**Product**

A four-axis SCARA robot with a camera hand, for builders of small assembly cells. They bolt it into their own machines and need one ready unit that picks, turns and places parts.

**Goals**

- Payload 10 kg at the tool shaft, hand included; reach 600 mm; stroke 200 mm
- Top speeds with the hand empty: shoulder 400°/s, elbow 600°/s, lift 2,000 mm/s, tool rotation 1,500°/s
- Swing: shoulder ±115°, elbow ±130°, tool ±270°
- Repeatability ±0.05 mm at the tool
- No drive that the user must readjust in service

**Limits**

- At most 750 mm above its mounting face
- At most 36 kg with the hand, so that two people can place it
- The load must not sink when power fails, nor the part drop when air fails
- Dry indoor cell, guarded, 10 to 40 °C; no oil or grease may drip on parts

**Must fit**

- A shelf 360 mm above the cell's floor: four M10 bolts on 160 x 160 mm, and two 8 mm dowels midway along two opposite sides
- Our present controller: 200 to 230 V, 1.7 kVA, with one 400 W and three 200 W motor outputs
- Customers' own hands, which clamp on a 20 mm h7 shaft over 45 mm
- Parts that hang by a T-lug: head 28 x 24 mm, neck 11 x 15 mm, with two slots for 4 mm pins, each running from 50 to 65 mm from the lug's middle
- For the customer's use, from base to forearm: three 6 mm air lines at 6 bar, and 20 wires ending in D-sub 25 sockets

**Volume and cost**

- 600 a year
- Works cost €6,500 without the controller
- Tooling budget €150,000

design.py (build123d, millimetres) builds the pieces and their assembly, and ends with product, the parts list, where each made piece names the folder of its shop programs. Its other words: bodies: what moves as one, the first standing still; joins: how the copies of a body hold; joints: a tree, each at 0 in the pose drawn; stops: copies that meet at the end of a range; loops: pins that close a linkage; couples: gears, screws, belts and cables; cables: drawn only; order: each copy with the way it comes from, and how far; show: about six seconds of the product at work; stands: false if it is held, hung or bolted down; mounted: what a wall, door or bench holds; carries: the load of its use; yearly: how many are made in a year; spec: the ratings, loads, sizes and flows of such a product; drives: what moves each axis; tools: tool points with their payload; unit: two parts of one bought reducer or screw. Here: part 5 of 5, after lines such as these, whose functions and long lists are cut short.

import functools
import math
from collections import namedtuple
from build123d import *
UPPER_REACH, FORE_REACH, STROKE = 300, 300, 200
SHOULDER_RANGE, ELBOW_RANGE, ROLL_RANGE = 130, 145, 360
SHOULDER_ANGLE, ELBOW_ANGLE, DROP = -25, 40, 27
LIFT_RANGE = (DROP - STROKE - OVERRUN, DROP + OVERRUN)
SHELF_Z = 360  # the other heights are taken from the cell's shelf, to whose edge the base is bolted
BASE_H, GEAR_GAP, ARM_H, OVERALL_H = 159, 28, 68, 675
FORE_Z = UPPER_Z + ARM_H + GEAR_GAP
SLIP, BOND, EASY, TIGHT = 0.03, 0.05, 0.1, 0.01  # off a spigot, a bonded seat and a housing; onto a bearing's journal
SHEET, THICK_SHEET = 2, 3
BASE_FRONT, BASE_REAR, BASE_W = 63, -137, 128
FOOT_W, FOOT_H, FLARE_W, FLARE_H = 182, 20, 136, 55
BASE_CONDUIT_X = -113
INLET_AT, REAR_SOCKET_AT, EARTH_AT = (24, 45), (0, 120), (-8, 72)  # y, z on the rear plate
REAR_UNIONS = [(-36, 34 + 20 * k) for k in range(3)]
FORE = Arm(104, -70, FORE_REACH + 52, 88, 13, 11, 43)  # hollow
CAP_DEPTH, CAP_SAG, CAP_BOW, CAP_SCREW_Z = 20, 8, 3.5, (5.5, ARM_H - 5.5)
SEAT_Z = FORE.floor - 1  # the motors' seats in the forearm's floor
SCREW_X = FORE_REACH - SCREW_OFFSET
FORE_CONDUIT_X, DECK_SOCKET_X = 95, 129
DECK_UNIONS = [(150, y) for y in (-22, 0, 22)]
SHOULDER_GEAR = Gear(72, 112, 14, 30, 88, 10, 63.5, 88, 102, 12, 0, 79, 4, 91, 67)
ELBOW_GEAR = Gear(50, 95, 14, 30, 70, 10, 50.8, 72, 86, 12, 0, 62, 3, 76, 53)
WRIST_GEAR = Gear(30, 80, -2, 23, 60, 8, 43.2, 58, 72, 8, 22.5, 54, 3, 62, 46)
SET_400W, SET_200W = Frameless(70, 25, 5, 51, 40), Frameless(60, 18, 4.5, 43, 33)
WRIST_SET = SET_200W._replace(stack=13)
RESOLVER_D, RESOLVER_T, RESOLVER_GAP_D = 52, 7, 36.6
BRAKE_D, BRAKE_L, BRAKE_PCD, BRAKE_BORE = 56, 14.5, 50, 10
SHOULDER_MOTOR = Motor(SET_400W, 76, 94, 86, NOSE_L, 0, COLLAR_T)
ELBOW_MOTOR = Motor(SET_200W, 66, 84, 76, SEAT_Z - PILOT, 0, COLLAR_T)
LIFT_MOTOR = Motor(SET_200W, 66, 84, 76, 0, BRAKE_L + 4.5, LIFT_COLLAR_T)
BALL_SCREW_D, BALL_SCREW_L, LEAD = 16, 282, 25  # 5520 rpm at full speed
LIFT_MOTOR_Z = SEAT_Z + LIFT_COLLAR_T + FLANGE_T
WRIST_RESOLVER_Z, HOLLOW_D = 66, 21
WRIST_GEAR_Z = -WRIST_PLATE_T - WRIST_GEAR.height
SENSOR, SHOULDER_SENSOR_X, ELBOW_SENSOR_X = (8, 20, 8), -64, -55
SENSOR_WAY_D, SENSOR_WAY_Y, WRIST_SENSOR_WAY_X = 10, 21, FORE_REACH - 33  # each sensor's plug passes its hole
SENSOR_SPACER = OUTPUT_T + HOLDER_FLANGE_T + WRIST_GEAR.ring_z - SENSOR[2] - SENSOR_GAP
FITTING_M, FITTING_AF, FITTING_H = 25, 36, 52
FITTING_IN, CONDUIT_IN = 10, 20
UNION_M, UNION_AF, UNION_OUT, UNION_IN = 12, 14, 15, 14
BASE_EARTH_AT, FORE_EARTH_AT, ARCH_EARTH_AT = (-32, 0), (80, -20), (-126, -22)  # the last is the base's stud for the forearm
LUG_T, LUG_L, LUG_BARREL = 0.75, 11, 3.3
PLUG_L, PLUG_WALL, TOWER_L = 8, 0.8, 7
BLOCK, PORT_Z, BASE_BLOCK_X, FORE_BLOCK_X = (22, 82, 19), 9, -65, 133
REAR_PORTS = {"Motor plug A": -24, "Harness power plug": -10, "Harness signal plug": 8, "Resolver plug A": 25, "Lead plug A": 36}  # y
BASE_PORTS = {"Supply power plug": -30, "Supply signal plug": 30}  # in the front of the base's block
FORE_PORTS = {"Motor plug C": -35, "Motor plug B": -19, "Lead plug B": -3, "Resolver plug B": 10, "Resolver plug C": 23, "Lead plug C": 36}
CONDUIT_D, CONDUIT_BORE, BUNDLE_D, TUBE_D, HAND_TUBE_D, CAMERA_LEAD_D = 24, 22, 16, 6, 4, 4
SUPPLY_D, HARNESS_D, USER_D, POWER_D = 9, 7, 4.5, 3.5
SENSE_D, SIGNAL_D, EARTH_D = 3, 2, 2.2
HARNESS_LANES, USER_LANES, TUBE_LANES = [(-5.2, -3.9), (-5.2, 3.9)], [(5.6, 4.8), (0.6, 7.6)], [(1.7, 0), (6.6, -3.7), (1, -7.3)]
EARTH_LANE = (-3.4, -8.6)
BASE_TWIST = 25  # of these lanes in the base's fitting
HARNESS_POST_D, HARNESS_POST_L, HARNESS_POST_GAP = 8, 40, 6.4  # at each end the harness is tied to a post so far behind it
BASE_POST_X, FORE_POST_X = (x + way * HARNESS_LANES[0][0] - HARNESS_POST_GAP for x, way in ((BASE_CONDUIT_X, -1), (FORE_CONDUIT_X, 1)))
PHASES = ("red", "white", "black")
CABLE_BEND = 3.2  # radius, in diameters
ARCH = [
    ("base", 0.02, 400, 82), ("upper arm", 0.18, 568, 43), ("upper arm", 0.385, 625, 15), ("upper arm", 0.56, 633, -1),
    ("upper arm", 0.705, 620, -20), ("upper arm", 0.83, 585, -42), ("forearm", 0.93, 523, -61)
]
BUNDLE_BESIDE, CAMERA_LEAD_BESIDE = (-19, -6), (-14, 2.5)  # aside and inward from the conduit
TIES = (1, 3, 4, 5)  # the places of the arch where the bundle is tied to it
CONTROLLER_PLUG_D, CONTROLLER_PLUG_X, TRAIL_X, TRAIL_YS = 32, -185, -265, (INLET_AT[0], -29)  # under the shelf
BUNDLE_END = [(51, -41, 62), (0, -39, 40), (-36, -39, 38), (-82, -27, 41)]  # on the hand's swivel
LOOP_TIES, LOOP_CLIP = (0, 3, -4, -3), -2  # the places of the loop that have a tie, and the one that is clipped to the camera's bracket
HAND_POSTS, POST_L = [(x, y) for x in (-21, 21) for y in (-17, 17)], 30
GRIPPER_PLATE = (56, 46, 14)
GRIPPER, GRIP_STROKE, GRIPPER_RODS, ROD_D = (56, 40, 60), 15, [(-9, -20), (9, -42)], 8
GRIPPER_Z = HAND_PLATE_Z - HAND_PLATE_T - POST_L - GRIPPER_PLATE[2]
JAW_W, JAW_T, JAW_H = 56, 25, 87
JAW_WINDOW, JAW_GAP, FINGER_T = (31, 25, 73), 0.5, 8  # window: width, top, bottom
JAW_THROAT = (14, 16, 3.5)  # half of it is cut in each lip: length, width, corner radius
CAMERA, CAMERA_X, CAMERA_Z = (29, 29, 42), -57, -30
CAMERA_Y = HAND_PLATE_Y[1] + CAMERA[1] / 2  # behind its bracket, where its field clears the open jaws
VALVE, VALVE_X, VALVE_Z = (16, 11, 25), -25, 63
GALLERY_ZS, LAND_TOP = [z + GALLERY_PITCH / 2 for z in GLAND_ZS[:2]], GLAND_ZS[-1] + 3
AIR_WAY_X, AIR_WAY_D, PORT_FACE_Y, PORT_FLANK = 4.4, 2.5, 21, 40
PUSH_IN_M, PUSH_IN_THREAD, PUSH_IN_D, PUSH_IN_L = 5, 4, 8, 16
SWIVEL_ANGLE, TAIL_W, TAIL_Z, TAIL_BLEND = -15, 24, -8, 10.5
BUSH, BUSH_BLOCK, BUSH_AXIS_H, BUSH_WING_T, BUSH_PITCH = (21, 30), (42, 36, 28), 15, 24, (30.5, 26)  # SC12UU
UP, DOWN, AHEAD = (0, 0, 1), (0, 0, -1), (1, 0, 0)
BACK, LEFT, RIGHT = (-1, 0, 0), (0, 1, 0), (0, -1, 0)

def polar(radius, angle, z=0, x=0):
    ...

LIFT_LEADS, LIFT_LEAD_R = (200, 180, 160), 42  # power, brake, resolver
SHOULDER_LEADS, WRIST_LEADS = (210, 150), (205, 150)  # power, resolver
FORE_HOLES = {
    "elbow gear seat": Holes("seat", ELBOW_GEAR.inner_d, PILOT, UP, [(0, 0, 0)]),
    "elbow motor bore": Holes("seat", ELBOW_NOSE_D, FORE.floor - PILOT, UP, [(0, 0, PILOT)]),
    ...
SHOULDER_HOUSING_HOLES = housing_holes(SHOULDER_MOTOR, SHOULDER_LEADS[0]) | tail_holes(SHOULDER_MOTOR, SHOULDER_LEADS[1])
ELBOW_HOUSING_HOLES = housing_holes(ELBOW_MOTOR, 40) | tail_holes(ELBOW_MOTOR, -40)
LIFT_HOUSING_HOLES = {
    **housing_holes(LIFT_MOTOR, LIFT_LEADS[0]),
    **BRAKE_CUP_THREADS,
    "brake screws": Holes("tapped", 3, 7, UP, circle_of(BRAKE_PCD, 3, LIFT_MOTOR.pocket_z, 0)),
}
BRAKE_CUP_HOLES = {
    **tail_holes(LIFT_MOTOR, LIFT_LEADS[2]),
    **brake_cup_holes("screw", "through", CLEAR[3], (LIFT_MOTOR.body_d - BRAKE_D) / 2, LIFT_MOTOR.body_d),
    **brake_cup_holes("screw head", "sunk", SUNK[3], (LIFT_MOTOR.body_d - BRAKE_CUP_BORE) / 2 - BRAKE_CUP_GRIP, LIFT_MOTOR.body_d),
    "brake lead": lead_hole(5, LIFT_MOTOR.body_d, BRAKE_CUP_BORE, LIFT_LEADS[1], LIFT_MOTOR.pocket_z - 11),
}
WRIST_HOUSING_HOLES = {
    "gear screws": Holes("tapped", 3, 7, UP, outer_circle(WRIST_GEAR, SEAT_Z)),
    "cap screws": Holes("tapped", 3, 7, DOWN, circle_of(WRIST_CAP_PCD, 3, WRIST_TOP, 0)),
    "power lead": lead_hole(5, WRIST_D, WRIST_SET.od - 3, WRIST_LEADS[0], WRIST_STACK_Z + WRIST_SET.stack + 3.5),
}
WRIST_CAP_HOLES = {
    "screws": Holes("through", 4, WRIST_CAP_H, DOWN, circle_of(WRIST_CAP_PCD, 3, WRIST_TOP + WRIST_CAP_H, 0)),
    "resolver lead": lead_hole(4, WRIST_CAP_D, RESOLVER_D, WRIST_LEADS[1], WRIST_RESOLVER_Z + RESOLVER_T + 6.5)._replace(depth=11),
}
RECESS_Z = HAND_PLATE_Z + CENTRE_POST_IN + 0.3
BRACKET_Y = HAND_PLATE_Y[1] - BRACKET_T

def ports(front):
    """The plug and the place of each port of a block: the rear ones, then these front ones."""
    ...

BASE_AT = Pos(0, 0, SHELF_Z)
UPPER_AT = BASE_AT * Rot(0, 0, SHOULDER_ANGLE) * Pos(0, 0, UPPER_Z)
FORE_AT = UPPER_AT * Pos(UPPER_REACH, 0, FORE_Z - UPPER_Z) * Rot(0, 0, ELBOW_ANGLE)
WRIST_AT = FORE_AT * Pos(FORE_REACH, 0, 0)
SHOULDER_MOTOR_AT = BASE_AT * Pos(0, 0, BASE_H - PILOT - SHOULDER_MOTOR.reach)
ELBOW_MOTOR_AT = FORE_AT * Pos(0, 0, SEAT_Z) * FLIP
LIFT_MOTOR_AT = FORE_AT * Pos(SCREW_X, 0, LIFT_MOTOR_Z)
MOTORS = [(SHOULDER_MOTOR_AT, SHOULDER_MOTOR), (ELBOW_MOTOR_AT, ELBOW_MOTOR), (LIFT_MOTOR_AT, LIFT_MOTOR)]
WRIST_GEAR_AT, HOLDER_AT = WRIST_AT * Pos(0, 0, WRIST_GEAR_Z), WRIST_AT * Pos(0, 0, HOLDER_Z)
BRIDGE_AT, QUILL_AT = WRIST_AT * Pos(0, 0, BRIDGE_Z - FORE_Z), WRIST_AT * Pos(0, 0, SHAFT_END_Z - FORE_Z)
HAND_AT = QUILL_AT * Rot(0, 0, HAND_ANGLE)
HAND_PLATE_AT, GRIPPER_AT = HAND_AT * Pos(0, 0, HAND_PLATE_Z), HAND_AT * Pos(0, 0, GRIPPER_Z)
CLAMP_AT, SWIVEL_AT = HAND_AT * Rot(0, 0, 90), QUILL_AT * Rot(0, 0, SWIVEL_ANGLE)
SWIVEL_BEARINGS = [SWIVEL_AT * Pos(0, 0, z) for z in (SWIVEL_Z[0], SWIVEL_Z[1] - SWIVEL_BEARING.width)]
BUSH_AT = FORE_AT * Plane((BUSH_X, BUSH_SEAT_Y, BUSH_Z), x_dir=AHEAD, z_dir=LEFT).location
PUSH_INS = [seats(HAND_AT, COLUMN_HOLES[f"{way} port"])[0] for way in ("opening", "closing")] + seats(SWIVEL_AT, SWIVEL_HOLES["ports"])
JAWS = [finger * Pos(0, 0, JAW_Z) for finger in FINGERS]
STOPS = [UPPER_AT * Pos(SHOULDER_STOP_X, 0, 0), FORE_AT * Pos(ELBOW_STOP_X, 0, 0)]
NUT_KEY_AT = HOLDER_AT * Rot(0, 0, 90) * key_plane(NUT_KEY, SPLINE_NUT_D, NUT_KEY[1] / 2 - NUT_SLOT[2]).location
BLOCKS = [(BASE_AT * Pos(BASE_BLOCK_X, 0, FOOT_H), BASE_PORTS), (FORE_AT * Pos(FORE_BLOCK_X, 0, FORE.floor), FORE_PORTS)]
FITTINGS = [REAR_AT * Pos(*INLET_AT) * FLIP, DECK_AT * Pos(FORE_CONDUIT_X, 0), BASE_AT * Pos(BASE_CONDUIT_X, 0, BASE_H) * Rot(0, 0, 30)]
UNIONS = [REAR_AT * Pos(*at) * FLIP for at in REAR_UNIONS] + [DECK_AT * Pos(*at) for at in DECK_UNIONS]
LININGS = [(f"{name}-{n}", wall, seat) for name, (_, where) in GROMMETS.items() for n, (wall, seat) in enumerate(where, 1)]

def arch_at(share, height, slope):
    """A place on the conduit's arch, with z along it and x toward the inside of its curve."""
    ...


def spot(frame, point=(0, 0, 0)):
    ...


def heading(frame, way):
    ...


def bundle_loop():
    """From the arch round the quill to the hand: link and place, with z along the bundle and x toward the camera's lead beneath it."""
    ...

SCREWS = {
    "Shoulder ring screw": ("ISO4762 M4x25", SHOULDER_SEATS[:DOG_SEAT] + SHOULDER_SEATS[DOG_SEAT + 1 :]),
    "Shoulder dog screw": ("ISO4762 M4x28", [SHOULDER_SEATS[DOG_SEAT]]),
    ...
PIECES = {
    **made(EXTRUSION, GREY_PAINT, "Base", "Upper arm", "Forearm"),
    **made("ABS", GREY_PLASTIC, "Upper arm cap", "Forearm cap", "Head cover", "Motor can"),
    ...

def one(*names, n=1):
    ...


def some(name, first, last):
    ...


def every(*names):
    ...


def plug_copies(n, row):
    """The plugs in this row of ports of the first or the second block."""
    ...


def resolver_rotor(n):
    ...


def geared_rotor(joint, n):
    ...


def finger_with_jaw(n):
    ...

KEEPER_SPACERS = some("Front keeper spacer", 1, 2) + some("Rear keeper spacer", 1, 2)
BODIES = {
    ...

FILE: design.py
    "shoulder rotor": geared_rotor("Shoulder", 1) + one("Rotor 400 W"),
    "upper arm": [
        *one("Upper arm", "Stop block", "Stop dowel"), *some("Upper arm cap", 1, 2), *some("Stop sleeve", 3, 4),
        *some("End cap screw", 1, 8), *some("Stop pad", 1, 2), *some("Stop block screw", 1, 2),
        *one(
            "Shoulder bearing outer ring", "Shoulder flexspline", "Shoulder outer O-ring",
            "Elbow bearing outer ring", "Elbow flexspline", "Elbow outer O-ring"
        ),
        *one("Shoulder dog", "Elbow dog"), *some("Cable tie", 1, len(TIES)),
        *every("Shoulder ring screw", "Shoulder dog screw", "Elbow ring screw", "Arm stop bolt"),
    ],
    "elbow rotor": geared_rotor("Elbow", 2) + one("Rotor 200 W"),
    "forearm": [
        *one("Forearm", "Head cover", "Back plate", "Motor can", "Elbow cap", "Deck plate", "Forearm socket block"),
        *some("Forearm cap", 1, 2),
        *some("Cover insert", 1, 4), *some("Lower stay", 1, 2), *some("Upper stay", 1, 2), *some("End cap screw", 9, 16),
        *one(
            "Elbow flange", "Elbow housing", "Elbow circular spline", "Elbow bearing inner ring", "Elbow inner O-ring", "Elbow nose O-ring"
        ),
        *one("Front bearing outer ring", "Motor seal", n=2),
        *one("Lift housing", "Lift bearing holder", "Lift retainer", "Lift shim", "Brake body", "Brake cup"),
        *some("Lift bearing outer ring", 1, 2),
        *[
            copy
            for name in ("Rear bearing outer ring", "Wave washer", "Creep ring", "Resolver stator", "Resolver lid", "Home sensor")
            for copy in some(name, 2, 3)
        ],
        *one(
            "Wrist plate", "Wrist housing", "Wrist cap", "Wrist wave washer", "Wrist creep ring", "Wrist seal",
            "Hollow resolver stator", "Wrist bearing outer ring", "Wrist flexspline", "Wrist outer O-ring"
        ),
        *some("Hollow motor bearing outer ring", 1, 2), *some("Stator 200 W", 1, 2), *some("Windings 200 W", 1, 2),
        *one("Stator 9000 rpm", "Windings 9000 rpm", "Oil plug"), *some("Lid screw", 4, 9),
        *one("Stop block", "Stop dowel", "Conduit fitting", "Fitting nut", "User socket", "Sensor screw", "Earth stud", n=2),
        "Earth nut-3", "Earth lug-4", *some("Bundle tie", 1, 2),
        *one("Harness post", "Harness tie", n=2), "Sensor spacer-1", *some("Cover keeper", 1, 2), *KEEPER_SPACERS,
        *plug_copies(2, REAR_PORTS), *plug_copies(2, FORE_PORTS), *some("Air union", 4, 6), *some("Union nut", 4, 6),
        *[copy for name in ("Stop pad", "Stop block screw", "Block screw", "Jack post", "Socket nut") for copy in some(name, 3, 4)],
        *every(
            "Elbow spline screw", "Elbow motor screw", "Lift motor screw",
            "Brake screw", "Retainer screw", "Wrist ring screw", "Wrist cap screw"
        ),
        *every("Deck screw", "Stay screw", "Can screw", "Elbow cap screw", "Keeper screw", "Brake cup screw", "Wrist sensor screw"),
        "Rod bush-1", *every("Bush screw"),
        *[copy for copy, wall, _ in LININGS if wall not in ("Base", "Shoulder housing")],
    ],
    "lift rotor": [
        *one("Lift shaft", "Lift lock nut", "Brake disc", "Brake key", "Coupling", "Ball screw", "Lift buffer"), *one("Rotor 200 W", n=2),
        *one("Rear bearing inner ring", n=3), *resolver_rotor(3), *some("Lift bearing inner ring", 1, 2), *every("Coupling screw"),
        *some("Coupling pin", 1, 2),
    ],
    "bridge": [
        *one("Bridge", "Bridge cover", "Bridge shim", "Ball nut"), *some("Bridge bearing outer ring", 1, 2),
        *every("Ball nut screw", "Bridge cover screw"),
    ],
    "wrist rotor": [
        *one("Wrist shaft", "Wrist wave generator", "Hollow resolver rotor", "Rotor 9000 rpm"),
        *some("Wrist lock nut", 1, 2), *some("Hollow motor bearing inner ring", 1, 2),
    ],
    "spline nut": [
        *one("Spline nut holder", "Spline nut", "Spline nut key", "Wrist dog"), *every("Holder screw", "Wrist dog screw", "Key screw"),
        *one("Wrist circular spline", "Wrist bearing inner ring", "Wrist output", "Output seal", "Wrist inner O-ring"),
        *every("Output screw"),
    ],
    "quill": [
        *one("Spline shaft", "Spline lock nut", "Stop collar", "Collar buffer"), *some("Bridge bearing inner ring", 1, 2),
        *one("Hand column", "Column clamp", "Hand plate", "Gripper plate", "Gripper body"),
        *some("Hand post", 1, 4), *some("Swivel bearing inner ring", 1, 2), *some("Push-in fitting", 1, 2),
        *one("Collar circlip", "Centre post", "Column dowel", "Column set screw"), *some("Hand dowel", 3, 4),
        *every("Collar screw", "Column clamp screw", "Hand plate screw", "Post screw", "Gripper screw"),
    ],
    "swivel": [
        *one("Swivel", "Torque rod", "Camera bracket", "Camera", "Lens", "Gripper valve", "Clip post", "Bundle clip", "Clip screw"),
        *some("Swivel bearing outer ring", 1, 2), *some("Swivel O-ring", 1, 3), *some("Push-in fitting", 3, 4),
        *some("Bundle tie", 3, 4), *some("Clip tie", 1, 2), *some("Hand dowel", 1, 2), *every("Swivel screw", "Bracket screw"),
    ],
    "right finger": finger_with_jaw(1),
    "left finger": finger_with_jaw(2),
}

SHAFTS, HOUSINGS = (one(*[f"{joint} {part}" for joint in ("Shoulder", "Elbow", "Lift", "Wrist")]) for part in ("shaft", "housing"))
END_SHIELDS = one("Shoulder adapter", "Elbow flange", "Wrist plate")
GLUED = [
    *zip(one("Stator 400 W") + some("Stator 200 W", 1, 2) + one("Stator 9000 rpm"), HOUSINGS),
    *zip(one("Rotor 400 W") + some("Rotor 200 W", 1, 2) + one("Rotor 9000 rpm"), SHAFTS),
    *zip(some("Resolver stator", 1, 3) + one("Hollow resolver stator"), HOUSINGS[:2] + one("Brake cup", "Wrist cap")),
    *zip(some("Front bearing outer ring", 1, 2) + one("Hollow motor bearing outer ring"), END_SHIELDS),
    *zip(some("Grip pad", 1, 2), some("Jaw", 1, 2)),
    *zip(some("Stop pad", 1, 4), sorted(2 * some("Stop block", 1, 2))),
    # Retaining compound fills the spline nut's seat and keyway, so that the shaft neither rocks nor has backlash
    ("Spline nut-1", "Spline nut holder-1"),
    # These cure under a weight on the column's clamp, so that the swivel has no play
    *zip(some("Swivel bearing inner ring", 1, 2), 2 * one("Hand column")),
    ("Centre post-1", "Gripper plate-1"),  # with its window to the gripper's ports
]
PRESSED = [
    *zip(some("Front bearing inner ring", 1, 2), SHAFTS),
    *zip(some("Rear bearing inner ring", 1, 3), SHAFTS),
    *zip(some("Lift bearing inner ring", 1, 2), 2 * one("Lift shaft")),
    *zip(some("Hollow motor bearing inner ring", 1, 2), 2 * one("Wrist shaft")),
    *zip(some("Motor seal", 1, 2) + one("Wrist seal", "Output seal"), END_SHIELDS + one("Wrist output")),
    *zip(some("Guide pin", 1, 2), some("Jaw", 1, 2)),
    *zip(some("Stop dowel", 1, 2) + one("Column dowel"), some("Stop block", 1, 2) + one("Hand column")),
    *zip(some("Hand dowel", 1, 8), sorted(2 * (one("Camera bracket", "Gripper body") + some("Gripper finger", 1, 2)))),
    *zip(some("Coupling pin", 1, 2), 2 * one("Coupling")),
    ("Torque rod-1", "Swivel-1"),
    # The inserts are knurled, and melted in
    *zip(some("Cover insert", 1, 4), 4 * one("Head cover")),
    # These outer rings float on their wave washers, and the O-rings only keep them from turning
    *zip(some("Rear bearing outer ring", 1, 3), some("Creep ring", 1, 3)),
    ("Hollow motor bearing outer ring-2", "Wrist creep ring-1"),
    # Rubber that is squeezed into its hole or stretched over its shaft by hand
    *[(copy, f"{wall}-1") for copy, wall, _ in LININGS],
    *zip(one("Lift buffer", "Collar buffer"), one("Ball screw", "Spline shaft")),
]
CLAMPED = [
    *zip(2 * one("Coupling"), one("Lift shaft", "Ball screw")),
    *zip(one("Stop collar", "Hand column", "Column clamp"), 2 * one("Spline shaft") + one("Hand column")),
]
SNAPPED = [
    (plug, block)
    for n, block in enumerate(one("Base socket block", "Forearm socket block"), 1)
    for plug in plug_copies(n, REAR_PORTS) + plug_copies(n, BLOCKS[n - 1][1])
]
TIED = [*zip(some("Harness tie", 1, 2), some("Harness post", 1, 2)), *zip(some("Clip tie", 1, 2), 2 * one("Bundle clip"))]
JOINS = {"glue": GLUED, "press": PRESSED, "clamp": CLAMPED, "snap": SNAPPED, "tie": TIED}


# ======== Cables ========


def lead(body, frame, d, finish, *corners, radius=None):
    """A cable within one link: straight from corner to corner, with round bends."""
    corners = [Vector(corner) for corner in corners]
    ways = [(b - a).normalized() for a, b in zip(corners, corners[1:])]
    through = [(corners[0], ways[0])]
    for corner, before, after in zip(corners[1:], ways, ways[1:]):
        tangent = (radius or CABLE_BEND * d) * math.tan(math.radians(before.get_angle(after)) / 2)
        through += [(corner - before * tangent, before), (corner + after * tangent, after)] if tangent > 0.1 else []
    through.append((corners[-1], ways[-1]))
    return {"d": d, "finish": finish, "through": [[body, spot(frame, point), heading(frame, way)] for point, way in through]}


def wires(cable, *colours):
    """The same way, laid as single wires side by side."""
    d = round(cable["d"] / (1 + 1 / math.sin(math.pi / len(colours))), 1)
    ways = [Vector(way) for _, _, way in cable["through"]]
    sides = [ways[0].cross(Vector(UP)).normalized() * (cable["d"] - d) / 2]
    for before, after in zip(ways, ways[1:]):
        angle = before.get_angle(after)
        sides.append(sides[-1].rotate(Axis((0, 0, 0), before.cross(after)), angle) if angle > 0.1 else sides[-1])
    return [
        {"d": d, "finish": f"{colour} rubber", "through": [
            [body, list(Vector(point) + side.rotate(Axis((0, 0, 0), way), 360 * k / len(colours))), way]
            for (body, point, way), side in zip(cable["through"], sides)
        ]}
        for k, colour in enumerate(colours)
    ]


def arch(aside=0.0, inward=0.0):
    """The conduit's arch, or a line beside it, each point on the link that it moves with."""
    return [[body, spot(arch_at(*station), (inward, aside, 0)), heading(arch_at(*station), UP)] for body, *station in ARCH]


def from_resolver(angle, face, hole, out, x=0):
    """From a resolver's face through the hole in its housing."""
    return [polar(RESOLVER_GAP_D / 2 + 1, angle, face, x), polar(RESOLVER_GAP_D / 2 + 4, angle, hole, x), polar(out, angle, hole, x)]


def to_plug(block, name, run=14):
    """The straight end of a lead, behind its plug, in the frame of its link."""
    at = (Pos(BASE_BLOCK_X, 0, FOOT_H), Pos(FORE_BLOCK_X, 0, FORE.floor))[block] * dict(ports(BLOCKS[block][1]))[name]
    return [tuple(spot(at, (PLUG_L + more, 0, 0))) for more in (run, 0)]


def down_to_plug(block, name, z, run=12):
    """The same, reached from that height."""
    end = to_plug(block, name, run)
    return [(*end[0][:2], z), *end]


def hole_z(holes, name):
    return holes[name].points[0][2]


def joined(*stretches):
    """One cable out of several stretches, with the size and colour of the last."""
    return stretches[-1] | {"through": [point for stretch in stretches for point in stretch["through"]]}


def trail(y, inward=0):
    return [(x, y, CONTROLLER_PLUG_D / 2 - SHELF_Z + inward) for x in (CONTROLLER_PLUG_X, TRAIL_X + inward)]


def from_controller(aside=0, inward=0):
    """The conduit from the controller's plug to the base, or a line in it."""
    y, z, mouth = INLET_AT[0] + aside, INLET_AT[1] - inward, BASE_REAR - SHEET - FITTING_H + CONDUIT_IN
    corners = [*trail(y, inward), (TRAIL_X + inward, y, z), (mouth, y, z)]
    return lead("base", BASE_AT, CONDUIT_D, "black plastic", *corners, radius=CABLE_BEND * CONDUIT_D - inward)


def over_arch(inward=0, aside=0):
    """The conduit from the base to the forearm, or a line in it."""
    up, down = arch_at(0, BASE_H + FITTING_H, 90), arch_at(1, FORE_Z + ARM_H + SHEET + FITTING_H, -90)
    start = [["base", spot(up, (inward, aside, z)), list(UP)] for z in (-CONDUIT_IN, 0)]
    end = [["forearm", spot(down, (inward, aside, z)), list(DOWN)] for z in (0, CONDUIT_IN)]
    return {"d": CONDUIT_D, "finish": "black plastic", "through": start + arch(aside, inward) + end}


def from_lug(stud, floor, run=10):
    """The straight end of an earth wire, out of the barrel of its lug on a floor."""
    return [(stud[0] + LUG_L + more, stud[1], floor + LUG_BARREL / 2 + EASY) for more in (0, run)]


def services():
    """The harness's two cables, the user's two, the air tubes and the earth wire: out of the base, over the arch and into the forearm."""
    wall, low, high, socket_z = BASE_REAR - SHEET, BASE_H - FITTING_IN, ARM_H + SHEET - FITTING_IN, REAR_SOCKET_AT[1]

    def line(d, finish, lane, start, below, above, end):
        """below, above: the height of its bend under the base's fitting, and under the forearm's."""
        x, y, _ = spot(Pos(BASE_CONDUIT_X, 0) * Rot(0, 0, BASE_TWIST), (-lane[0], lane[1]))
        in_base = lead("base", BASE_AT, d, finish, *start, (x, y, below), (x, y, low))
        in_arm = lead("forearm", FORE_AT, d, finish, *[(FORE_CONDUIT_X + lane[0], lane[1], z) for z in (high, above)], *end)
        return joined(in_base, over_arch(-lane[0], lane[1]), in_arm)

    cables = []
    for lane, name, colour in zip(HARNESS_LANES, ("Harness power plug", "Harness signal plug"), ("orange", "black")):
        start = [to_plug(0, name)[1], *[(BASE_POST_X + HARNESS_POST_GAP, lane[1], FOOT_H + z) for z in (PORT_Z, HARNESS_POST_L + 5)]]
        cables.append(line(HARNESS_D, f"{colour} rubber", lane, start, 100, FORE.floor + PORT_Z, to_plug(1, name)[1:]))
    for lane, y, loop_y, loop_z, deck_y in zip(USER_LANES, (13, 18), (22, 29), (74, 82), (-13, 14)):
        start = [(wall + 7, y, socket_z), (-56, loop_y, socket_z), (-56, loop_y, loop_z), (-104, loop_y, loop_z)]
        cables.append(line(USER_D, "grey rubber", lane, start, loop_z + 12, 45, [(DECK_SOCKET_X, deck_y, z) for z in (45, high + 3)]))
    for lane, (y, z), rise, union in zip(TUBE_LANES, REAR_UNIONS, (-103, -102, -101), DECK_UNIONS[::-1]):
        cables.append(line(TUBE_D, "blue plastic", lane, [(wall + 2, y, z), (rise, y, z)], 132, 36, [(*union, 36), (*union, ARM_H)]))
    start, end = from_lug(ARCH_EARTH_AT, FOOT_H), from_lug(FORE_EARTH_AT, FORE.floor)[::-1]
    return cables + [line(EARTH_D, "green rubber", EARTH_LANE, start, 100, high - 3, end)]


def base_cables():
    """The controller's two cables turn back under the motor, which is the slack for the rear plate to come off; the shoulder's leads."""
    in_base = functools.partial(lead, "base", BASE_AT)
    top, wall, (y, z), apart = SHOULDER_MOTOR_AT.position.Z - SHELF_Z, BASE_REAR - SHEET, INLET_AT, SUPPLY_D / 2 + 0.2
    power, sense = (top + hole_z(SHOULDER_HOUSING_HOLES, name) for name in ("power lead", "resolver lead"))
    power_loop = [(wall, y + apart, z), (40, y + apart, z), *to_plug(0, "Supply power plug", 86)]
    signal_loop = [(wall, y - apart, z), (-92, y - apart, z), (-30, -11, 64), (55, -19, 64), *to_plug(0, "Supply signal plug", 101)]
    a, b = SHOULDER_LEADS
    return [
        joined(from_controller(apart), in_base(SUPPLY_D, "orange rubber", *power_loop)),
        joined(from_controller(-apart), in_base(SUPPLY_D, "black rubber", *signal_loop)),
        *wires(
            in_base(
                POWER_D, None, polar(SET_400W.od / 2 - 2, a, power), polar(52, a, power), polar(52, a, 54),
                *down_to_plug(0, "Motor plug A", 54)
            ), *PHASES
        ),
        in_base(
            SENSE_D, "grey rubber", *from_resolver(b, top + SHOULDER_MOTOR.resolver_z, sense, 49), (-50, 43, 60), (-108, 43, 42),
            (-118, 36, FOOT_H + PORT_Z), *to_plug(0, "Resolver plug A", 24)
        ),
        in_base(
            SIGNAL_D, "black rubber", (SHOULDER_SENSOR_X, SENSOR[1] / 2, BASE_H + 7), (SHOULDER_SENSOR_X, SENSOR_WAY_Y, BASE_H + 7),
            (SHOULDER_SENSOR_X, SENSOR_WAY_Y, 127), (-74, 40, 124), *down_to_plug(0, "Lead plug A", 60, 8)
        ),
    ]


def earth_wires():
    """From the controller to the rear plate's stud, and on in a loop to the base's."""
    (y, z), (stud_y, stud_z), (lug, foot) = INLET_AT, EARTH_AT, from_lug(BASE_EARTH_AT, FOOT_H, 46)
    plate, turn, lane = BASE_REAR + LUG_BARREL / 2 + EASY, BASE_REAR + 18, 6
    inlet = [(BASE_REAR + 10, y, z + lane), (turn, y, z + lane), (turn, y, stud_z), (plate, y, stud_z), (plate, stud_y + LUG_L, stud_z)]
    bond = [
        (plate + LUG_T, stud_y, stud_z - LUG_L), (plate + LUG_T, stud_y, z), (turn, -12, z), (-60, -12, z), (*foot[:2], z), foot, lug
    ]
    return [
        joined(from_controller(0, -lane), lead("base", BASE_AT, EARTH_D, "green rubber", *inlet)),
        lead("base", BASE_AT, EARTH_D, "green rubber", *bond),
    ]


def forearm_cables():
    in_arm = functools.partial(lead, "forearm", FORE_AT)
    lift, level_z = LIFT_MOTOR_Z, FORE.floor + PORT_Z
    power, sense = (SEAT_Z - hole_z(ELBOW_HOUSING_HOLES, name) for name in ("power lead", "resolver lead"))
    cables = [
        *wires(
            in_arm(POWER_D, None, polar(SET_200W.od / 2 - 2, -40, power), polar(48, -40, power), *to_plug(1, "Motor plug A", 10)), *PHASES
        ),
        in_arm(
            SENSE_D, "grey rubber", *from_resolver(40, SEAT_Z - ELBOW_MOTOR.resolver_z, sense, 39.5),
            polar(39.5, 40, power), *to_plug(1, "Resolver plug A")
        ),
        in_arm(
            SIGNAL_D, "black rubber", (ELBOW_SENSOR_X, SENSOR[1] / 2, -7), (ELBOW_SENSOR_X, SENSOR_WAY_Y, -7),
            (ELBOW_SENSOR_X, SENSOR_WAY_Y, 40), (-20, 40, 40), (50, 40, 40), *to_plug(1, "Lead plug A")
        ),
    ]
    power, brake, sense = (
        lift + hole_z(LIFT_HOUSING_HOLES | BRAKE_CUP_HOLES, name) for name in ("power lead", "brake lead", "resolver lead")
    )
    (a, b, c), out = LIFT_LEADS, LIFT_LEAD_R + 1
    cables += [
        *wires(
            in_arm(
                POWER_D, None, *[polar(r, a, z, SCREW_X) for r, z in ((SET_200W.od / 2 - 2, power), (out, power), (out, level_z))],
                *to_plug(1, "Motor plug B", 8)
            ), *PHASES
        ),
        *wires(
            in_arm(
                SIGNAL_D, None, *[polar(r, b, z, SCREW_X) for r, z in ((BRAKE_D / 2, brake), (out, brake), (out, level_z))],
                *to_plug(1, "Lead plug B", 8)
            ), "yellow", "blue"
        ),
        in_arm(
            SENSE_D, "grey rubber", *from_resolver(c, lift + LIFT_MOTOR.resolver_z, sense, out, SCREW_X),
            polar(out, c, level_z, SCREW_X), *to_plug(1, "Resolver plug B", 8)
        ),
    ]
    power, sense = hole_z(WRIST_HOUSING_HOLES, "power lead"), hole_z(WRIST_CAP_HOLES, "resolver lead")
    (x, y, _), low = FORE_HOLES["sensor leads"].points[1], WRIST_GEAR_Z + WRIST_GEAR.ring_z - SENSOR_SPACER - 5
    a, b = WRIST_LEADS
    bend, side = polar(47.5, a, power, FORE_REACH), 5 - FORE.room_w / 2  # the phases keep out of the lift motor's way
    return cables + [
        *wires(
            in_arm(
                POWER_D, None, polar(WRIST_SET.od / 2 - 2, a, power, FORE_REACH), bend,
                (bend[0], side, power), (SCREW_X - 15, side, power), *to_plug(1, "Motor plug C")
            ), *PHASES
        ),
        in_arm(
            SENSE_D, "grey rubber", *from_resolver(b, WRIST_RESOLVER_Z + RESOLVER_T, sense, 58, FORE_REACH),
            polar(58, b, lift + 13, FORE_REACH), (225, 34, lift + 11), (185, 30, lift + 5), *to_plug(1, "Resolver plug C")
        ),
        in_arm(
            SIGNAL_D, "black rubber", (FORE_REACH - SENSOR[1] / 2, y, low), (x, y, low),
            (x, y, level_z), (x - 16, y + 3, level_z), (185, y + 3, level_z), *to_plug(1, "Lead plug C")
        ),
    ]


def outer_cables():
    """The two conduits; the hand's bundle and the camera's lead, which are tied along the arch and then hang in a loop round the quill."""

    def to_hand(d, finish, beside, under):
        y = TRAIL_YS[1] + under
        rise = [(x, y, z) for x, z in ((TRAIL_X, 70), (BASE_CONDUIT_X - 6 + under / 2, 250), (BASE_CONDUIT_X - 4 + under / 2, 290))]
        start = lead("base", BASE_AT, d, finish, *trail(y), *rise, radius=CABLE_BEND * BUNDLE_D)
        loop = [[body, spot(at, (under, 0, 0)), heading(at, UP)] for body, at in bundle_loop()]
        loop[LOOP_CLIP][1][2] -= under / 3  # the camera's lead passes under the cradle
        return start | {"through": start["through"] + arch(*beside)[:-1] + loop}

    (x, y, z), under, top = BUNDLE_END[-1], (BUNDLE_D + CAMERA_LEAD_D) / 2, CAMERA_Z + CAMERA[2] + 6
    to_camera = [(x - 11, y + 18, z - 8), (x - 8, y + 48, z), (CAMERA_X, CAMERA_Y, z), (CAMERA_X, CAMERA_Y, top)]
    return [
        from_controller(), over_arch(), to_hand(BUNDLE_D, "#d8d6cc plastic", BUNDLE_BESIDE, 0),
        joined(
            to_hand(CAMERA_LEAD_D, None, CAMERA_LEAD_BESIDE, under), lead("swivel", SWIVEL_AT, CAMERA_LEAD_D, "black rubber", *to_camera)
        ),
    ]


def hand_cables():
    """The valve's wires and tubes stay with the swivel, and the gripper's tubes roll with the column: no line crosses the roll joint."""
    on_swivel, on_hand = functools.partial(lead, "swivel", SWIVEL_AT), functools.partial(lead, "quill", HAND_AT)
    (x, y, z), valve_y = BUNDLE_END[-1], BRACKET_Y - VALVE[1] / 2
    side, port_y, port_z = VALVE_X - VALVE[0] / 2, GRIPPER[1] / 2 + 18, GRIPPER_Z - 5.5

    def to_valve(up):
        """Out of the bundle's end, round behind it, and up to the valve's side."""
        rise = [(x + 24 - up, valve_y, z + up), (x + 34 - up, valve_y, VALVE_Z + 14 + up)]
        return [(x, y, z + up / 2), (x - 5, y + 20, z + up), *rise, (side, *rise[1][1:])]

    def to_gallery(low, high, behind):
        """From the valve, behind the spline nut's holder, down beside the tail and in under it."""
        outlet, beside = side + VALVE[0], TAIL_W / 2 + 6
        down = [(outlet, valve_y, high), (outlet + 7, valve_y, high), (beside, behind, high), (beside, behind, low + 16)]
        return [*down, (0, behind, low), (0, PORT_FACE_Y + 2, low)]

    def to_gripper(way):
        """Down the centre post, and out of its window."""
        x, port_x, window = way * AIR_WAY_X, way * 8, GRIPPER_Z + GRIPPER_PLATE[2] + POST_L / 2 - 0.5
        return [(x, 0, RECESS_Z - 2), (x, 0, window), (x, 18, window), (port_x, port_y, window), (port_x, port_y, port_z)]

    return [
        *wires(on_swivel(SIGNAL_D, None, *to_valve(7)), "red", "black"),
        on_swivel(HAND_TUBE_D, "white plastic", *to_valve(0)),
        *[on_swivel(HAND_TUBE_D, "black plastic", *to_gallery(*way)) for way in zip(GALLERY_ZS, (VALVE_Z + 19, VALVE_Z + 12), (58, 52))],
        *[on_hand(HAND_TUBE_D, "black plastic", *to_gripper(way)) for way in (-1, 1)],
    ]


# ======== Order of assembly ========


def put(copies, way=None, travel=40):
    return {"put": [copies] if isinstance(copies, str) else copies} | ({"from": list(way), "travel": travel} if way else {})


def drive_in(name, first=1, last=None, sunk=0):
    """Screws that lie side by side, each along its own axis."""
    standard, places = SCREWS[name]
    return put(some(name, first, last or len(places)), heading(places[first - 1], UP), int(standard.split("x")[1]) + 2 + sunk)


def group(name, *steps):
    return {"group": name, "steps": list(steps)}


def rings(name, n=1):
    return one(f"{name} inner ring", f"{name} outer ring", n=n)


def gear_unit(joint):
    return one(f"{joint} circular spline", f"{joint} flexspline") + rings(f"{joint} bearing")


def fit_grommets(piece):
    return [put(copy, heading(seat, UP), 30) for copy, wall, seat in LININGS if wall == piece]


def fit_earth(n):
    """A stud in the floor of the base or of the forearm, with its wire's lug."""
    return [drive_in("Earth stud", n, n, FOOT_H), put(f"Earth lug-{n + 2}", UP, 12), put(f"Earth nut-{n + 1}", UP, 12)]

def stator_group(joint, n, stator):
    nose, tail = heading(MOTORS[n - 1][0], UP), heading(MOTORS[n - 1][0], DOWN)
    return group(
        f"{joint} stator", put(one(f"{joint} housing")), *fit_grommets(f"{joint} housing"),
        put(f"Wave washer-{n}", nose, 60), put(f"Creep ring-{n}", nose, 60), put(stator, nose), put(f"Resolver stator-{n}", tail),
    )


def rotor_groups(joint, n, flange, rotor):
    nose, tail, side = (heading(MOTORS[n - 1][0], way) for way in (UP, DOWN, AHEAD))
    return [
        group(f"{joint} end shield", put(flange), put(f"Motor seal-{n}", tail)),
        group(
            f"{joint} rotor", put(one(f"{joint} shaft")), put(rotor, tail, 60),
            put(rings("Rear bearing", n), tail), put(rings("Front bearing", n), nose),
            put(f"@{joint} end shield", nose), put(f"Gear key-{n}", side, 6), put(one(f"{joint} wave generator"), nose),
            put(f"Shaft end washer-{n}", nose), drive_in("Shaft end screw", n, n),
        ),
    ]


def close_tail(n, *between):
    tail = heading(MOTORS[n - 1][0], DOWN)
    return [
        put(f"Resolver rotor-{n}", tail, 20), put(f"Resolver washer-{n}", tail, 10), drive_in("Resolver screw", n, n, 6),
        *between, put(f"Resolver lid-{n}", tail, 10), drive_in("Lid screw", 3 * n - 2, 3 * n),
    ]


def fit_stop(n):
    pads = [put(f"Stop pad-{2 * n - k}", heading(STOPS[n - 1], way), 5) for k, way in enumerate((LEFT, RIGHT))]
    return [put(f"@Stop {n}", DOWN), drive_in("Stop block screw", 2 * n - 1, 2 * n), *pads]


def plug_in(n, row):
    """A row of plugs: in the base through its open ends, in the forearm through the hatch."""
    way, frame = -1 if row is REAR_PORTS else 1, BLOCKS[n - 1][0]
    outward = lambda y: [(0, 0, 45), (150 * way, 0, 0)] if n == 1 else [(0, 0, 22), (-9 * way, 0, 0), (0, -y, 0), (0, 0, ARM_H)]
    return [
        put(plug) | {"path": [heading(frame, move) for move in [(9 * way, 0, 0)] + outward(y)]}
        for plug, y in zip(plug_copies(n, row), row.values())
    ]


def fit_caps(name, frame, first):
    ends = [(1, AHEAD, first), (2, BACK, first + 4)]
    return [
        step
        for n, way, screw in ends
        for step in (put(f"{name}-{n}", heading(frame, way)), drive_in("End cap screw", screw, screw + 3, CAP_DEPTH))
    ]


def fit_panel(n):
    """The conduit fitting, the three unions and the user's socket on a plate."""
    out, back = heading(FITTINGS[n - 1], UP), heading(FITTINGS[n - 1], DOWN)
    return [
        put(f"User socket-{n}", out), put(some("Jack post", 2 * n - 1, 2 * n), out), put(some("Socket nut", 2 * n - 1, 2 * n), back),
        put(some("Air union", 3 * n - 2, 3 * n), out), put(some("Union nut", 3 * n - 2, 3 * n), back),
        put(f"Conduit fitting-{n}", out), put(f"Fitting nut-{n}", back),
    ]


FORWARD, REARWARD, LEFTWARD = (heading(FORE_AT, way) for way in (AHEAD, BACK, LEFT))
ORDER = [
    *[group(f"Stop {n}", put(f"Stop block-{n}"), put(f"Stop dowel-{n}", UP)) for n in (1, 2)],
    *rotor_groups("Shoulder", 1, "Shoulder adapter-1", "Rotor 400 W-1"),
    stator_group("Shoulder", 1, one("Stator 400 W", "Windings 400 W")),
    group(
        "Shoulder", put("Upper arm-1"), *fit_caps("Upper arm cap", UPPER_AT, 1),
        put("Shoulder outer O-ring-1", DOWN), put(gear_unit("Shoulder"), DOWN),
        put("Shoulder dog-1", DOWN), drive_in("Shoulder ring screw"), drive_in("Shoulder dog screw"), *fit_stop(1),
        put("Shoulder inner O-ring-1", DOWN), put("@Shoulder rotor", DOWN), drive_in("Shoulder spline screw"),
        put("@Shoulder stator", DOWN, 70), drive_in("Shoulder motor screw"), *close_tail(1),
    ),
    put("Base-1"), *fit_grommets("Base"), put("Harness post-1", UP, BASE_H),
    put(some("Stop sleeve", 1, 2), UP), drive_in("Base stop bolt"), drive_in("Lifting bolt"),
    put("Home sensor-1", UP), drive_in("Sensor screw", 1, 1), put("Conduit fitting-3", UP),
    put("@Shoulder", UP, 100), drive_in("Adapter screw", sunk=BASE_H),
    put("Base socket block-1", AHEAD, 150), drive_in("Block screw", 1, 2), *fit_earth(1),

    put("Elbow outer O-ring-1", UP), put(gear_unit("Elbow"), UP), put(some("Stop sleeve", 3, 4), UP), drive_in("Arm stop bolt"),
    put("Elbow dog-1", UP), drive_in("Elbow ring screw"), put("Elbow inner O-ring-1", UP),
    group(
        "Forearm", put("Forearm-1"), put("Forearm socket block-1", REARWARD, 220),
        drive_in("Block screw", 3, 4), *fit_grommets("Forearm"), *fit_earth(2), put("Harness post-2", UP, 70),
        *fit_stop(2), put("Home sensor-2", DOWN), drive_in("Sensor screw", 2, 2),
    ),
    put("@Forearm", UP), drive_in("Elbow spline screw"),
    *rotor_groups("Elbow", 2, "Elbow flange-1", "Rotor 200 W-1"),
    stator_group("Elbow", 2, one("Stator 200 W", "Windings 200 W")),
    group("Elbow drive", put("@Elbow rotor"), put("Elbow nose O-ring-1", DOWN)),
    put("@Elbow drive", UP, 100), put("@Elbow stator", UP, 70), drive_in("Elbow motor screw"), *close_tail(2),

    group("Wrist end shield", put("Wrist plate-1"), put("Wrist seal-1", UP)),
    group("Wrist gear", put(gear_unit("Wrist")), put("Wrist outer O-ring-1", UP)),
    group("Sealed output", put("Wrist output-1"), put("Output seal-1", UP)),
    # The gear goes over the bare shaft, and the oval cam enters by the cup's toothed end. Closed and upright, the gear gets 10 ml of oil.
    group(
        "Wrist rotor", put("Wrist shaft-1"), put("Rotor 9000 rpm-1", UP, 60),
        put(rings("Hollow motor bearing", 2), UP), put(rings("Hollow motor bearing"), DOWN, 50),
        put("@Wrist end shield", DOWN, 50), put("@Wrist gear", DOWN), put("Wrist wave generator-1", DOWN), put("Wrist lock nut-2", DOWN),
        put("Wrist inner O-ring-1", DOWN), put("@Sealed output", DOWN), drive_in("Output screw"), drive_in("Oil plug"),
    ),
    group(
        "Wrist stator", put("Wrist housing-1"), *fit_grommets("Wrist housing"), put("Wrist wave washer-1", DOWN, 50),
        put("Wrist creep ring-1", DOWN, 50), put(one("Stator 9000 rpm", "Windings 9000 rpm"), DOWN)
    ),
    put("@Wrist rotor", DOWN, 80), put("@Wrist stator", UP, 70), drive_in("Wrist ring screw"),
    put("Hollow resolver rotor-1", UP), put("Wrist lock nut-1", UP),
    group("Wrist resolver", put("Wrist cap-1"), *fit_grommets("Wrist cap"), put("Hollow resolver stator-1", DOWN)),
    put("@Wrist resolver", UP), drive_in("Wrist cap screw"),
    put("Sensor spacer-1", DOWN), put("Home sensor-3", DOWN), drive_in("Wrist sensor screw"),
    group(
        "Quill", put(one("Spline shaft", "Spline nut")), put("Spline nut key-1", heading(NUT_KEY_AT, UP), 10),
        put("Spline nut holder-1", DOWN, 160), drive_in("Key screw"),
    ),
    put("@Quill", DOWN, 360), drive_in("Holder screw", sunk=STROKE),
    put("Wrist dog-1", DOWN, STROKE), drive_in("Wrist dog screw", sunk=STROKE),
    put("Collar buffer-1", DOWN, 70), put("Stop collar-1", DOWN, 70), put("Collar circlip-1", DOWN, 70), drive_in("Collar screw"),

    group(
        "Lift stator", put("Lift housing-1"), *fit_grommets("Lift housing"),
        put("Wave washer-3", UP, 60), put("Creep ring-3", UP, 60), put(one("Stator 200 W", "Windings 200 W", n=2), UP),
    ),
    group("Lift resolver", put("Brake cup-1"), *fit_grommets("Brake cup"), put("Resolver stator-3", DOWN)),
    group("Lift screw", put(one("Ball screw", "Ball nut")), put("Lift buffer-1", DOWN, 50)),
    group(
        "Lift", put("Lift shaft-1"), put("Rotor 200 W-2", DOWN, 80), put(rings("Rear bearing", 3), DOWN, 50),
        put("Brake key-1", FORWARD, 6), put("Lift bearing holder-1", UP, 60), put("Lift shim-1", UP, 50),
        put(rings("Lift bearing"), UP, 50), put(rings("Lift bearing", 2), UP),
        put("Lift lock nut-1", UP), put("Coupling-1", UP), put("Coupling pin-1", LEFTWARD), drive_in("Coupling screw", 1, 2),
        put("Lift retainer-1", UP, 50), drive_in("Retainer screw"), put("@Lift stator", DOWN, 90),
        put(one("Brake body", "Brake disc"), DOWN), drive_in("Brake screw"),
        *close_tail(3, put("@Lift resolver", DOWN, 50), drive_in("Brake cup screw", 1, 1, 3), drive_in("Brake cup screw", 2, 2, 3)),
    ),
    put("@Lift", UP, 140), drive_in("Lift motor screw"), put("@Lift screw", UP),
    put("Coupling pin-2", LEFTWARD), drive_in("Coupling screw", 3, 4),
    group(
        "Bridge", put("Bridge-1"), put("Bridge shim-1", UP), put(rings("Bridge bearing"), UP),
        put(rings("Bridge bearing", 2), UP), put("Bridge cover-1", UP), drive_in("Bridge cover screw")
    ),
    put("@Bridge", UP, 90), drive_in("Ball nut screw"), put("Spline lock nut-1", UP),

    put(KEEPER_SPACERS, UP), put("Cover keeper-1", FORWARD), put("Cover keeper-2", UP, 30), drive_in("Keeper screw"),
    put("Back plate-1", UP), drive_in("Deck screw", 5, 6),
    group(
        "Head", put("Head cover-1"), put(some("Cover insert", 1, 4), REARWARD, 160),
        put(some("Lower stay", 1, 2) + some("Upper stay", 1, 2), REARWARD, 160)
    ),
    put("@Head", FORWARD, 180), drive_in("Stay screw"),
    # The harness's signal plug, its power plug and the earth wire's lug pass the fittings in that order. It is plugged and tied in the
    # forearm, the deck slides down it, the conduit is drawn over it, and its other end goes down into the base.
    # The user's wires get their sockets' shells last, and the controller's cables their plugs' once they are through the inlet.
    group("Deck", put("Deck plate-1"), *fit_panel(2)), *plug_in(2, FORE_PORTS), *plug_in(2, REAR_PORTS),
    put("Harness tie-2") | {"in_place": "tied"}, put("@Deck", UP), drive_in("Deck screw", 1, 4),
    *plug_in(1, REAR_PORTS), put("Harness tie-1") | {"in_place": "tied"}, *fit_earth(3),
    put("Elbow cap-1", UP), drive_in("Elbow cap screw"), put("Motor can-1", DOWN, 80), drive_in("Can screw"),
    *fit_caps("Forearm cap", FORE_AT, 9),
    group(
        "Rear panel", put("Rear plate-1"), *fit_panel(1), drive_in("Earth screw"),
        put("Earth lug-1", AHEAD), put("Earth lug-2", AHEAD), put("Earth nut-1", AHEAD),
    ),
    put("@Rear panel", BACK, 60), drive_in("Rear plate screw"), put(plug_copies(1, BASE_PORTS), AHEAD, 150),
    put("Front plate-1", AHEAD), drive_in("Front plate screw"),

    group(
        "Sleeve", put("Swivel-1"), put("Torque rod-1", UP), *[put(f"Swivel O-ring-{n}", DOWN) for n in (3, 2, 1)],
        put(some("Push-in fitting", 3, 4), LEFT),
    ),
    group(
        "Column", put("Hand column-1"), put("Column dowel-1", DOWN), put(some("Push-in fitting", 1, 2), DOWN),
        put(rings("Swivel bearing"), UP, 100), put("@Sleeve", UP, 100), put(rings("Swivel bearing", 2), UP),
        put("Column clamp-1", UP),
    ),
    group("Bracket", put("Camera bracket-1"), put(some("Hand dowel", 1, 2), AHEAD)),
    group("Hand frame", put("Hand plate-1"), put("@Column", UP, 50), drive_in("Hand plate screw")),
    group(
        "Hand", put(one("Gripper body") + some("Gripper finger", 1, 2)), put(some("Hand dowel", 3, 4), UP),
        put(some("Hand dowel", 5, 8), DOWN), put(some("Jaw", 1, 2), DOWN), drive_in("Jaw screw"), drive_in("Jaw bolt", sunk=JAW_H),
        put(some("Guide pin", 1, 2) + some("Grip pad", 1, 2), DOWN), put("Gripper plate-1", UP), drive_in("Gripper screw"),
        put(some("Hand post", 1, 4), UP), put("Centre post-1", UP), put("@Hand frame", UP), drive_in("Post screw"),
        put("@Bracket", BACK), drive_in("Swivel screw"),
        put("Camera-1", LEFT), drive_in("Bracket screw", 1, 2), put("Lens-1", DOWN, 10),
        put("Gripper valve-1", RIGHT, 60), drive_in("Bracket screw", 3, 4),
    ),
    put("@Hand", DOWN, 100), drive_in("Column set screw"), drive_in("Column clamp screw"),
    put("Rod bush-1", UP, 230), drive_in("Bush screw"), put("Clip post-1", RIGHT),
    put("Bundle clip-1", RIGHT), drive_in("Clip screw", sunk=BUNDLE_D), put(one("Supply plug", "Hand plug"), UP),
    put(some("Cable tie", 1, len(TIES)) + some("Bundle tie", 1, len(LOOP_TIES)) + some("Clip tie", 1, 2)) | {"in_place": "tied"},
]


def freedom(name, kind, on, moves, frame, span=None, axis=UP):
    return {"name": name, "type": kind, "on": on, "moves": moves, "at": spot(frame), "axis": list(axis)} | ({"range": span} if span else {})


product = {
    "name": "SCARA robot, 600 mm, with camera hand",
    "yearly": 600,
    "pieces": PIECES,
    "bodies": BODIES,
    "joins": [[*pair, kind] for kind, pairs in JOINS.items() for pair in pairs],
    "joints": [
        # These are the robot's own ranges. Folded fully, this hand can reach the base's rear plate and inlet:
        # a keep-out zone in the controller holds the quill's axis 110 off the base and its inlet.
        freedom("shoulder", "hinge", "base", "upper arm", UPPER_AT, [side * SHOULDER_RANGE - SHOULDER_ANGLE for side in (-1, 1)]),
        freedom("elbow", "hinge", "upper arm", "forearm", FORE_AT, [side * ELBOW_RANGE - ELBOW_ANGLE for side in (-1, 1)]),
        freedom("lift", "slide", "forearm", "bridge", BRIDGE_AT, list(LIFT_RANGE)),
        # The column rolls inside the swivel, so the bundle neither winds nor twists.
        freedom("roll", "hinge", "bridge", "quill", BRIDGE_AT, [-ROLL_RANGE, ROLL_RANGE]),
        freedom("spline", "slide", "quill", "spline nut", HOLDER_AT, [-LIFT_RANGE[1], -LIFT_RANGE[0]]),
        freedom("torque rod", "slide", "forearm", "swivel", BUSH_AT * Pos(0, 0, BUSH_AXIS_H), list(LIFT_RANGE)),
        freedom("right finger", "slide", "quill", "right finger", GRIPPER_AT, [0, GRIP_STROKE], AHEAD),
        freedom("left finger", "slide", "quill", "left finger", GRIPPER_AT, [0, GRIP_STROKE], BACK),
        freedom("shoulder rotor", "hinge", "base", "shoulder rotor", SHOULDER_MOTOR_AT),
        freedom("elbow rotor", "hinge", "forearm", "elbow rotor", ELBOW_MOTOR_AT),
        freedom("lift rotor", "hinge", "forearm", "lift rotor", LIFT_MOTOR_AT),
        freedom("wrist rotor", "hinge", "forearm", "wrist rotor", WRIST_AT),
    ],
    "loops": [
        {"between": ["spline nut", "forearm"], "at": spot(WRIST_GEAR_AT), "axis": list(UP)},
        {"between": ["swivel", "quill"], "at": spot(SWIVEL_BEARINGS[1]), "axis": list(UP)},
    ],
    "couples": [
        {
            "follows": "shoulder rotor", "drive": "shoulder", "ratio": -SHOULDER_GEAR.ratio,
            "between": one("Shoulder wave generator", "Shoulder flexspline"), "unit": True
        },
        {
            "follows": "elbow rotor", "drive": "elbow", "ratio": ELBOW_GEAR.ratio,
            "between": one("Elbow wave generator", "Elbow flexspline"), "unit": True
        },
        {"follows": "lift rotor", "drive": "lift", "ratio": -360 / LEAD, "between": one("Ball screw", "Ball nut"), "unit": True},
        {
            "follows": "wrist rotor", "drive": "roll", "ratio": WRIST_GEAR.ratio + 1,
            "between": one("Wrist wave generator", "Wrist circular spline"), "unit": True
        },
    ],
    "drives": [
        {"joint": "shoulder", "by": one("Stator 400 W", "Rotor 400 W"), "rated": 63, "peak": 137, "speed": 450},
        {"joint": "elbow", "by": one("Stator 200 W", "Rotor 200 W"), "rated": 22, "peak": 56, "speed": 720},
        {"joint": "lift", "by": one("Stator 200 W", "Rotor 200 W", n=2), "rated": 144, "peak": 432, "speed": 2300, "brake": True},
        {"joint": "roll", "by": one("Stator 9000 rpm", "Rotor 9000 rpm"), "rated": 8.8, "peak": 16, "speed": 1700},
        # One valve works both fingers, which a pinion in the gripper makes open and close together
        {"joint": "right finger", "by": ["Gripper body-1", "Gripper finger-1"], "rated": 100, "peak": 124, "speed": 100},
        {"joint": "left finger", "by": ["Gripper body-1", "Gripper finger-2"], "rated": 100, "peak": 124, "speed": 100},
    ],
    "stops": [
        {"joint": "lift", "at": LIFT_RANGE[0], "between": one("Ball nut", "Lift buffer")},
        {"joint": "lift", "at": LIFT_RANGE[1], "between": one("Collar buffer", "Spline nut holder")},
        *[
            {"joint": name, "at": at, "between": [f"Gripper finger-{n}", "Gripper body-1"]}
            for n, name in enumerate(("right finger", "left finger"), 1) for at in (0, GRIP_STROKE)
        ],
    ],
    "carries": [{"on": ["Spline shaft-1"], "newtons": 100}],
    "tools": [{"on": "Spline shaft-1", "at": spot(QUILL_AT), "payload_kg": 10}],
    # Supply: the controller, a cabinet of its own on 200 to 230 V and 1.7 kVA, holds the fuses and four drives with overload trips.
    # Its stop button and the cell's door switches brake the axes on their path (stop category 1), then open the drives' contactor,
    # whose back contacts short the motors through braking resistors, and let the brake close; so does a loss of power.
    # It brakes before each soft limit, and sets speeds and accelerations by the payload: with 10 kg the lift's is 1 g at most.
    # It limits each motor's current to its gear's peak torque. The stops bear that torque; after a crash at speed they are renewed.
    # Rails: motor phases 200 V, 8.5 A peak on 0.75 mm2 (shoulder) and 4.8 A peak on 0.5 mm2 (the others); 24 V 1 A; resolvers 7 V 10 kHz.
    # Earth: green wires of 1.5 mm2, with lugs on bare metal and no plug in the robot. One runs from the controller to the rear plate's
    # stud, one on to the base's front stud, and one from the base's rear stud through the conduit to the forearm's: 0.07 ohm in all.
    # The motors are screwed to base and forearm on bare seats.
    # Cores are fine-stranded, in thin ETFE: 0.75 mm2 is 1.6 across, 0.5 mm2 is 1.4, 0.2 mm2 is 0.9 and the signals' 0.08 mm2 is 0.65.
    # Phases and signals have cables and plugs of their own, and each of those cables has a braid and a polyurethane jacket:
    # controller to base block, 9 across: 12 phases of 0.75 mm2 (6.5 bare), and 43 signal cores in pairs (6.2 bare);
    # harness from there to the forearm block, 7 across: 9 phases of 0.5 mm2 (5.1 bare), and 32 signal cores in pairs (5.3 bare).
    # A resolver's lead has 6 cores, and 2 for its motor's thermistor; a home sensor's has 3, and the brake's 2.
    # Shoulder: drive 1 with its resolver, thermistor and home inputs; base block; motor, resolver and lead plugs A.
    # Elbow: drive 2 and its inputs; forearm block, plugs A. Wrist: drive 4 and its inputs; forearm block, plugs C.
    # Lift: drive 3, its inputs and its brake output (24 V 0.3 A, yellow and blue); forearm block, plugs B.
    # Twenty user wires (30 V 1.5 A, 0.2 mm2; two cables of ten, 3.4 bare) and three air tubes (6 bar) run from rear plate to deck plate.
    # With the harness they fill half of the conduit.
    # Camera (24 V 3 W): the controller's vision port, by the black lead. Gripper valve (24 V 1 W): output 1, by the pale bundle.
    # The valve opens the jaws by current, and closes them by its spring.
    # The bundle also brings the gripper's air, whose tube leaves it for the cell's air line before the plug. There the tube gets
    # a non-return valve with a vent button from the box and, on the cell's side of it, a pressure switch, which is wired in series
    # with the cell's door switches
    "cables": services() + base_cables() + earth_wires() + forearm_cables() + outer_cables() + hand_cables(),
    "order": ORDER,  # a motor's leads get their plugs on the bench, once they are through its housing
    "show": [
        {"move": {"right finger": GRIP_STROKE, "left finger": GRIP_STROKE, "lift": -150}, "seconds": 0.9},
        {"move": {"right finger": 0, "left finger": 0}, "seconds": 0.4},
        {"move": {"lift": 20}, "seconds": 0.7},
        {"move": {"shoulder": 55, "elbow": 45, "roll": -90}, "seconds": 1.4},
        {"move": {"lift": -150}, "seconds": 0.7},
        {"move": {"right finger": GRIP_STROKE, "left finger": GRIP_STROKE}, "seconds": 0.4},
        {"move": {"lift": 0}, "seconds": 0.6},
        {"move": {"shoulder": 0, "elbow": 0, "roll": 0, "right finger": 0, "left finger": 0}, "seconds": 1.3},
    ],
    "spec": {
        "grams": 31000 + 1500,
        "loads": [  # what the peak torques give the rated payload
            {"on": "Spline shaft-1", "newtons": 120, "way": heading(FORE_AT, LEFT), "at": spot(QUILL_AT)},
            {"joint": "roll", "newton_metres": 16},
            *[  # the payload less the hand, lifted at 1 g
                {"on": f"Jaw-{n}", "newtons": 84, "way": list(DOWN), "at": spot(at, (JAW_THROAT[0] / 2 + 2, 0, -JAW_WINDOW[2]))}
                for n, at in enumerate(JAWS, 1)
            ],
        ],
        "flows": [  # each air line runs on by its tube to a union in the rear plate
            {"of": "air", "bar": 6, "in": spot(at, (0, 0, 1 - UNION_IN)), "out": spot(at, (0, 0, UNION_OUT - 1)), "bore": 4}
            for at in UNIONS[3:]
        ] + [  # the two ways through the swivel
            {"of": "air", "bar": 6, "in": spot(inlet, (0, 0, PUSH_IN_L - 1)), "out": spot(outlet, (0, 0, PUSH_IN_L - 1)), "bore": 1.5}
            for inlet, outlet in zip(PUSH_INS[2:], PUSH_INS[:2])
        ],
    },
    "stands": False,  # four M10 bolts hold it, inside a guarded cell
    "mounted": ["Base-1"],
}
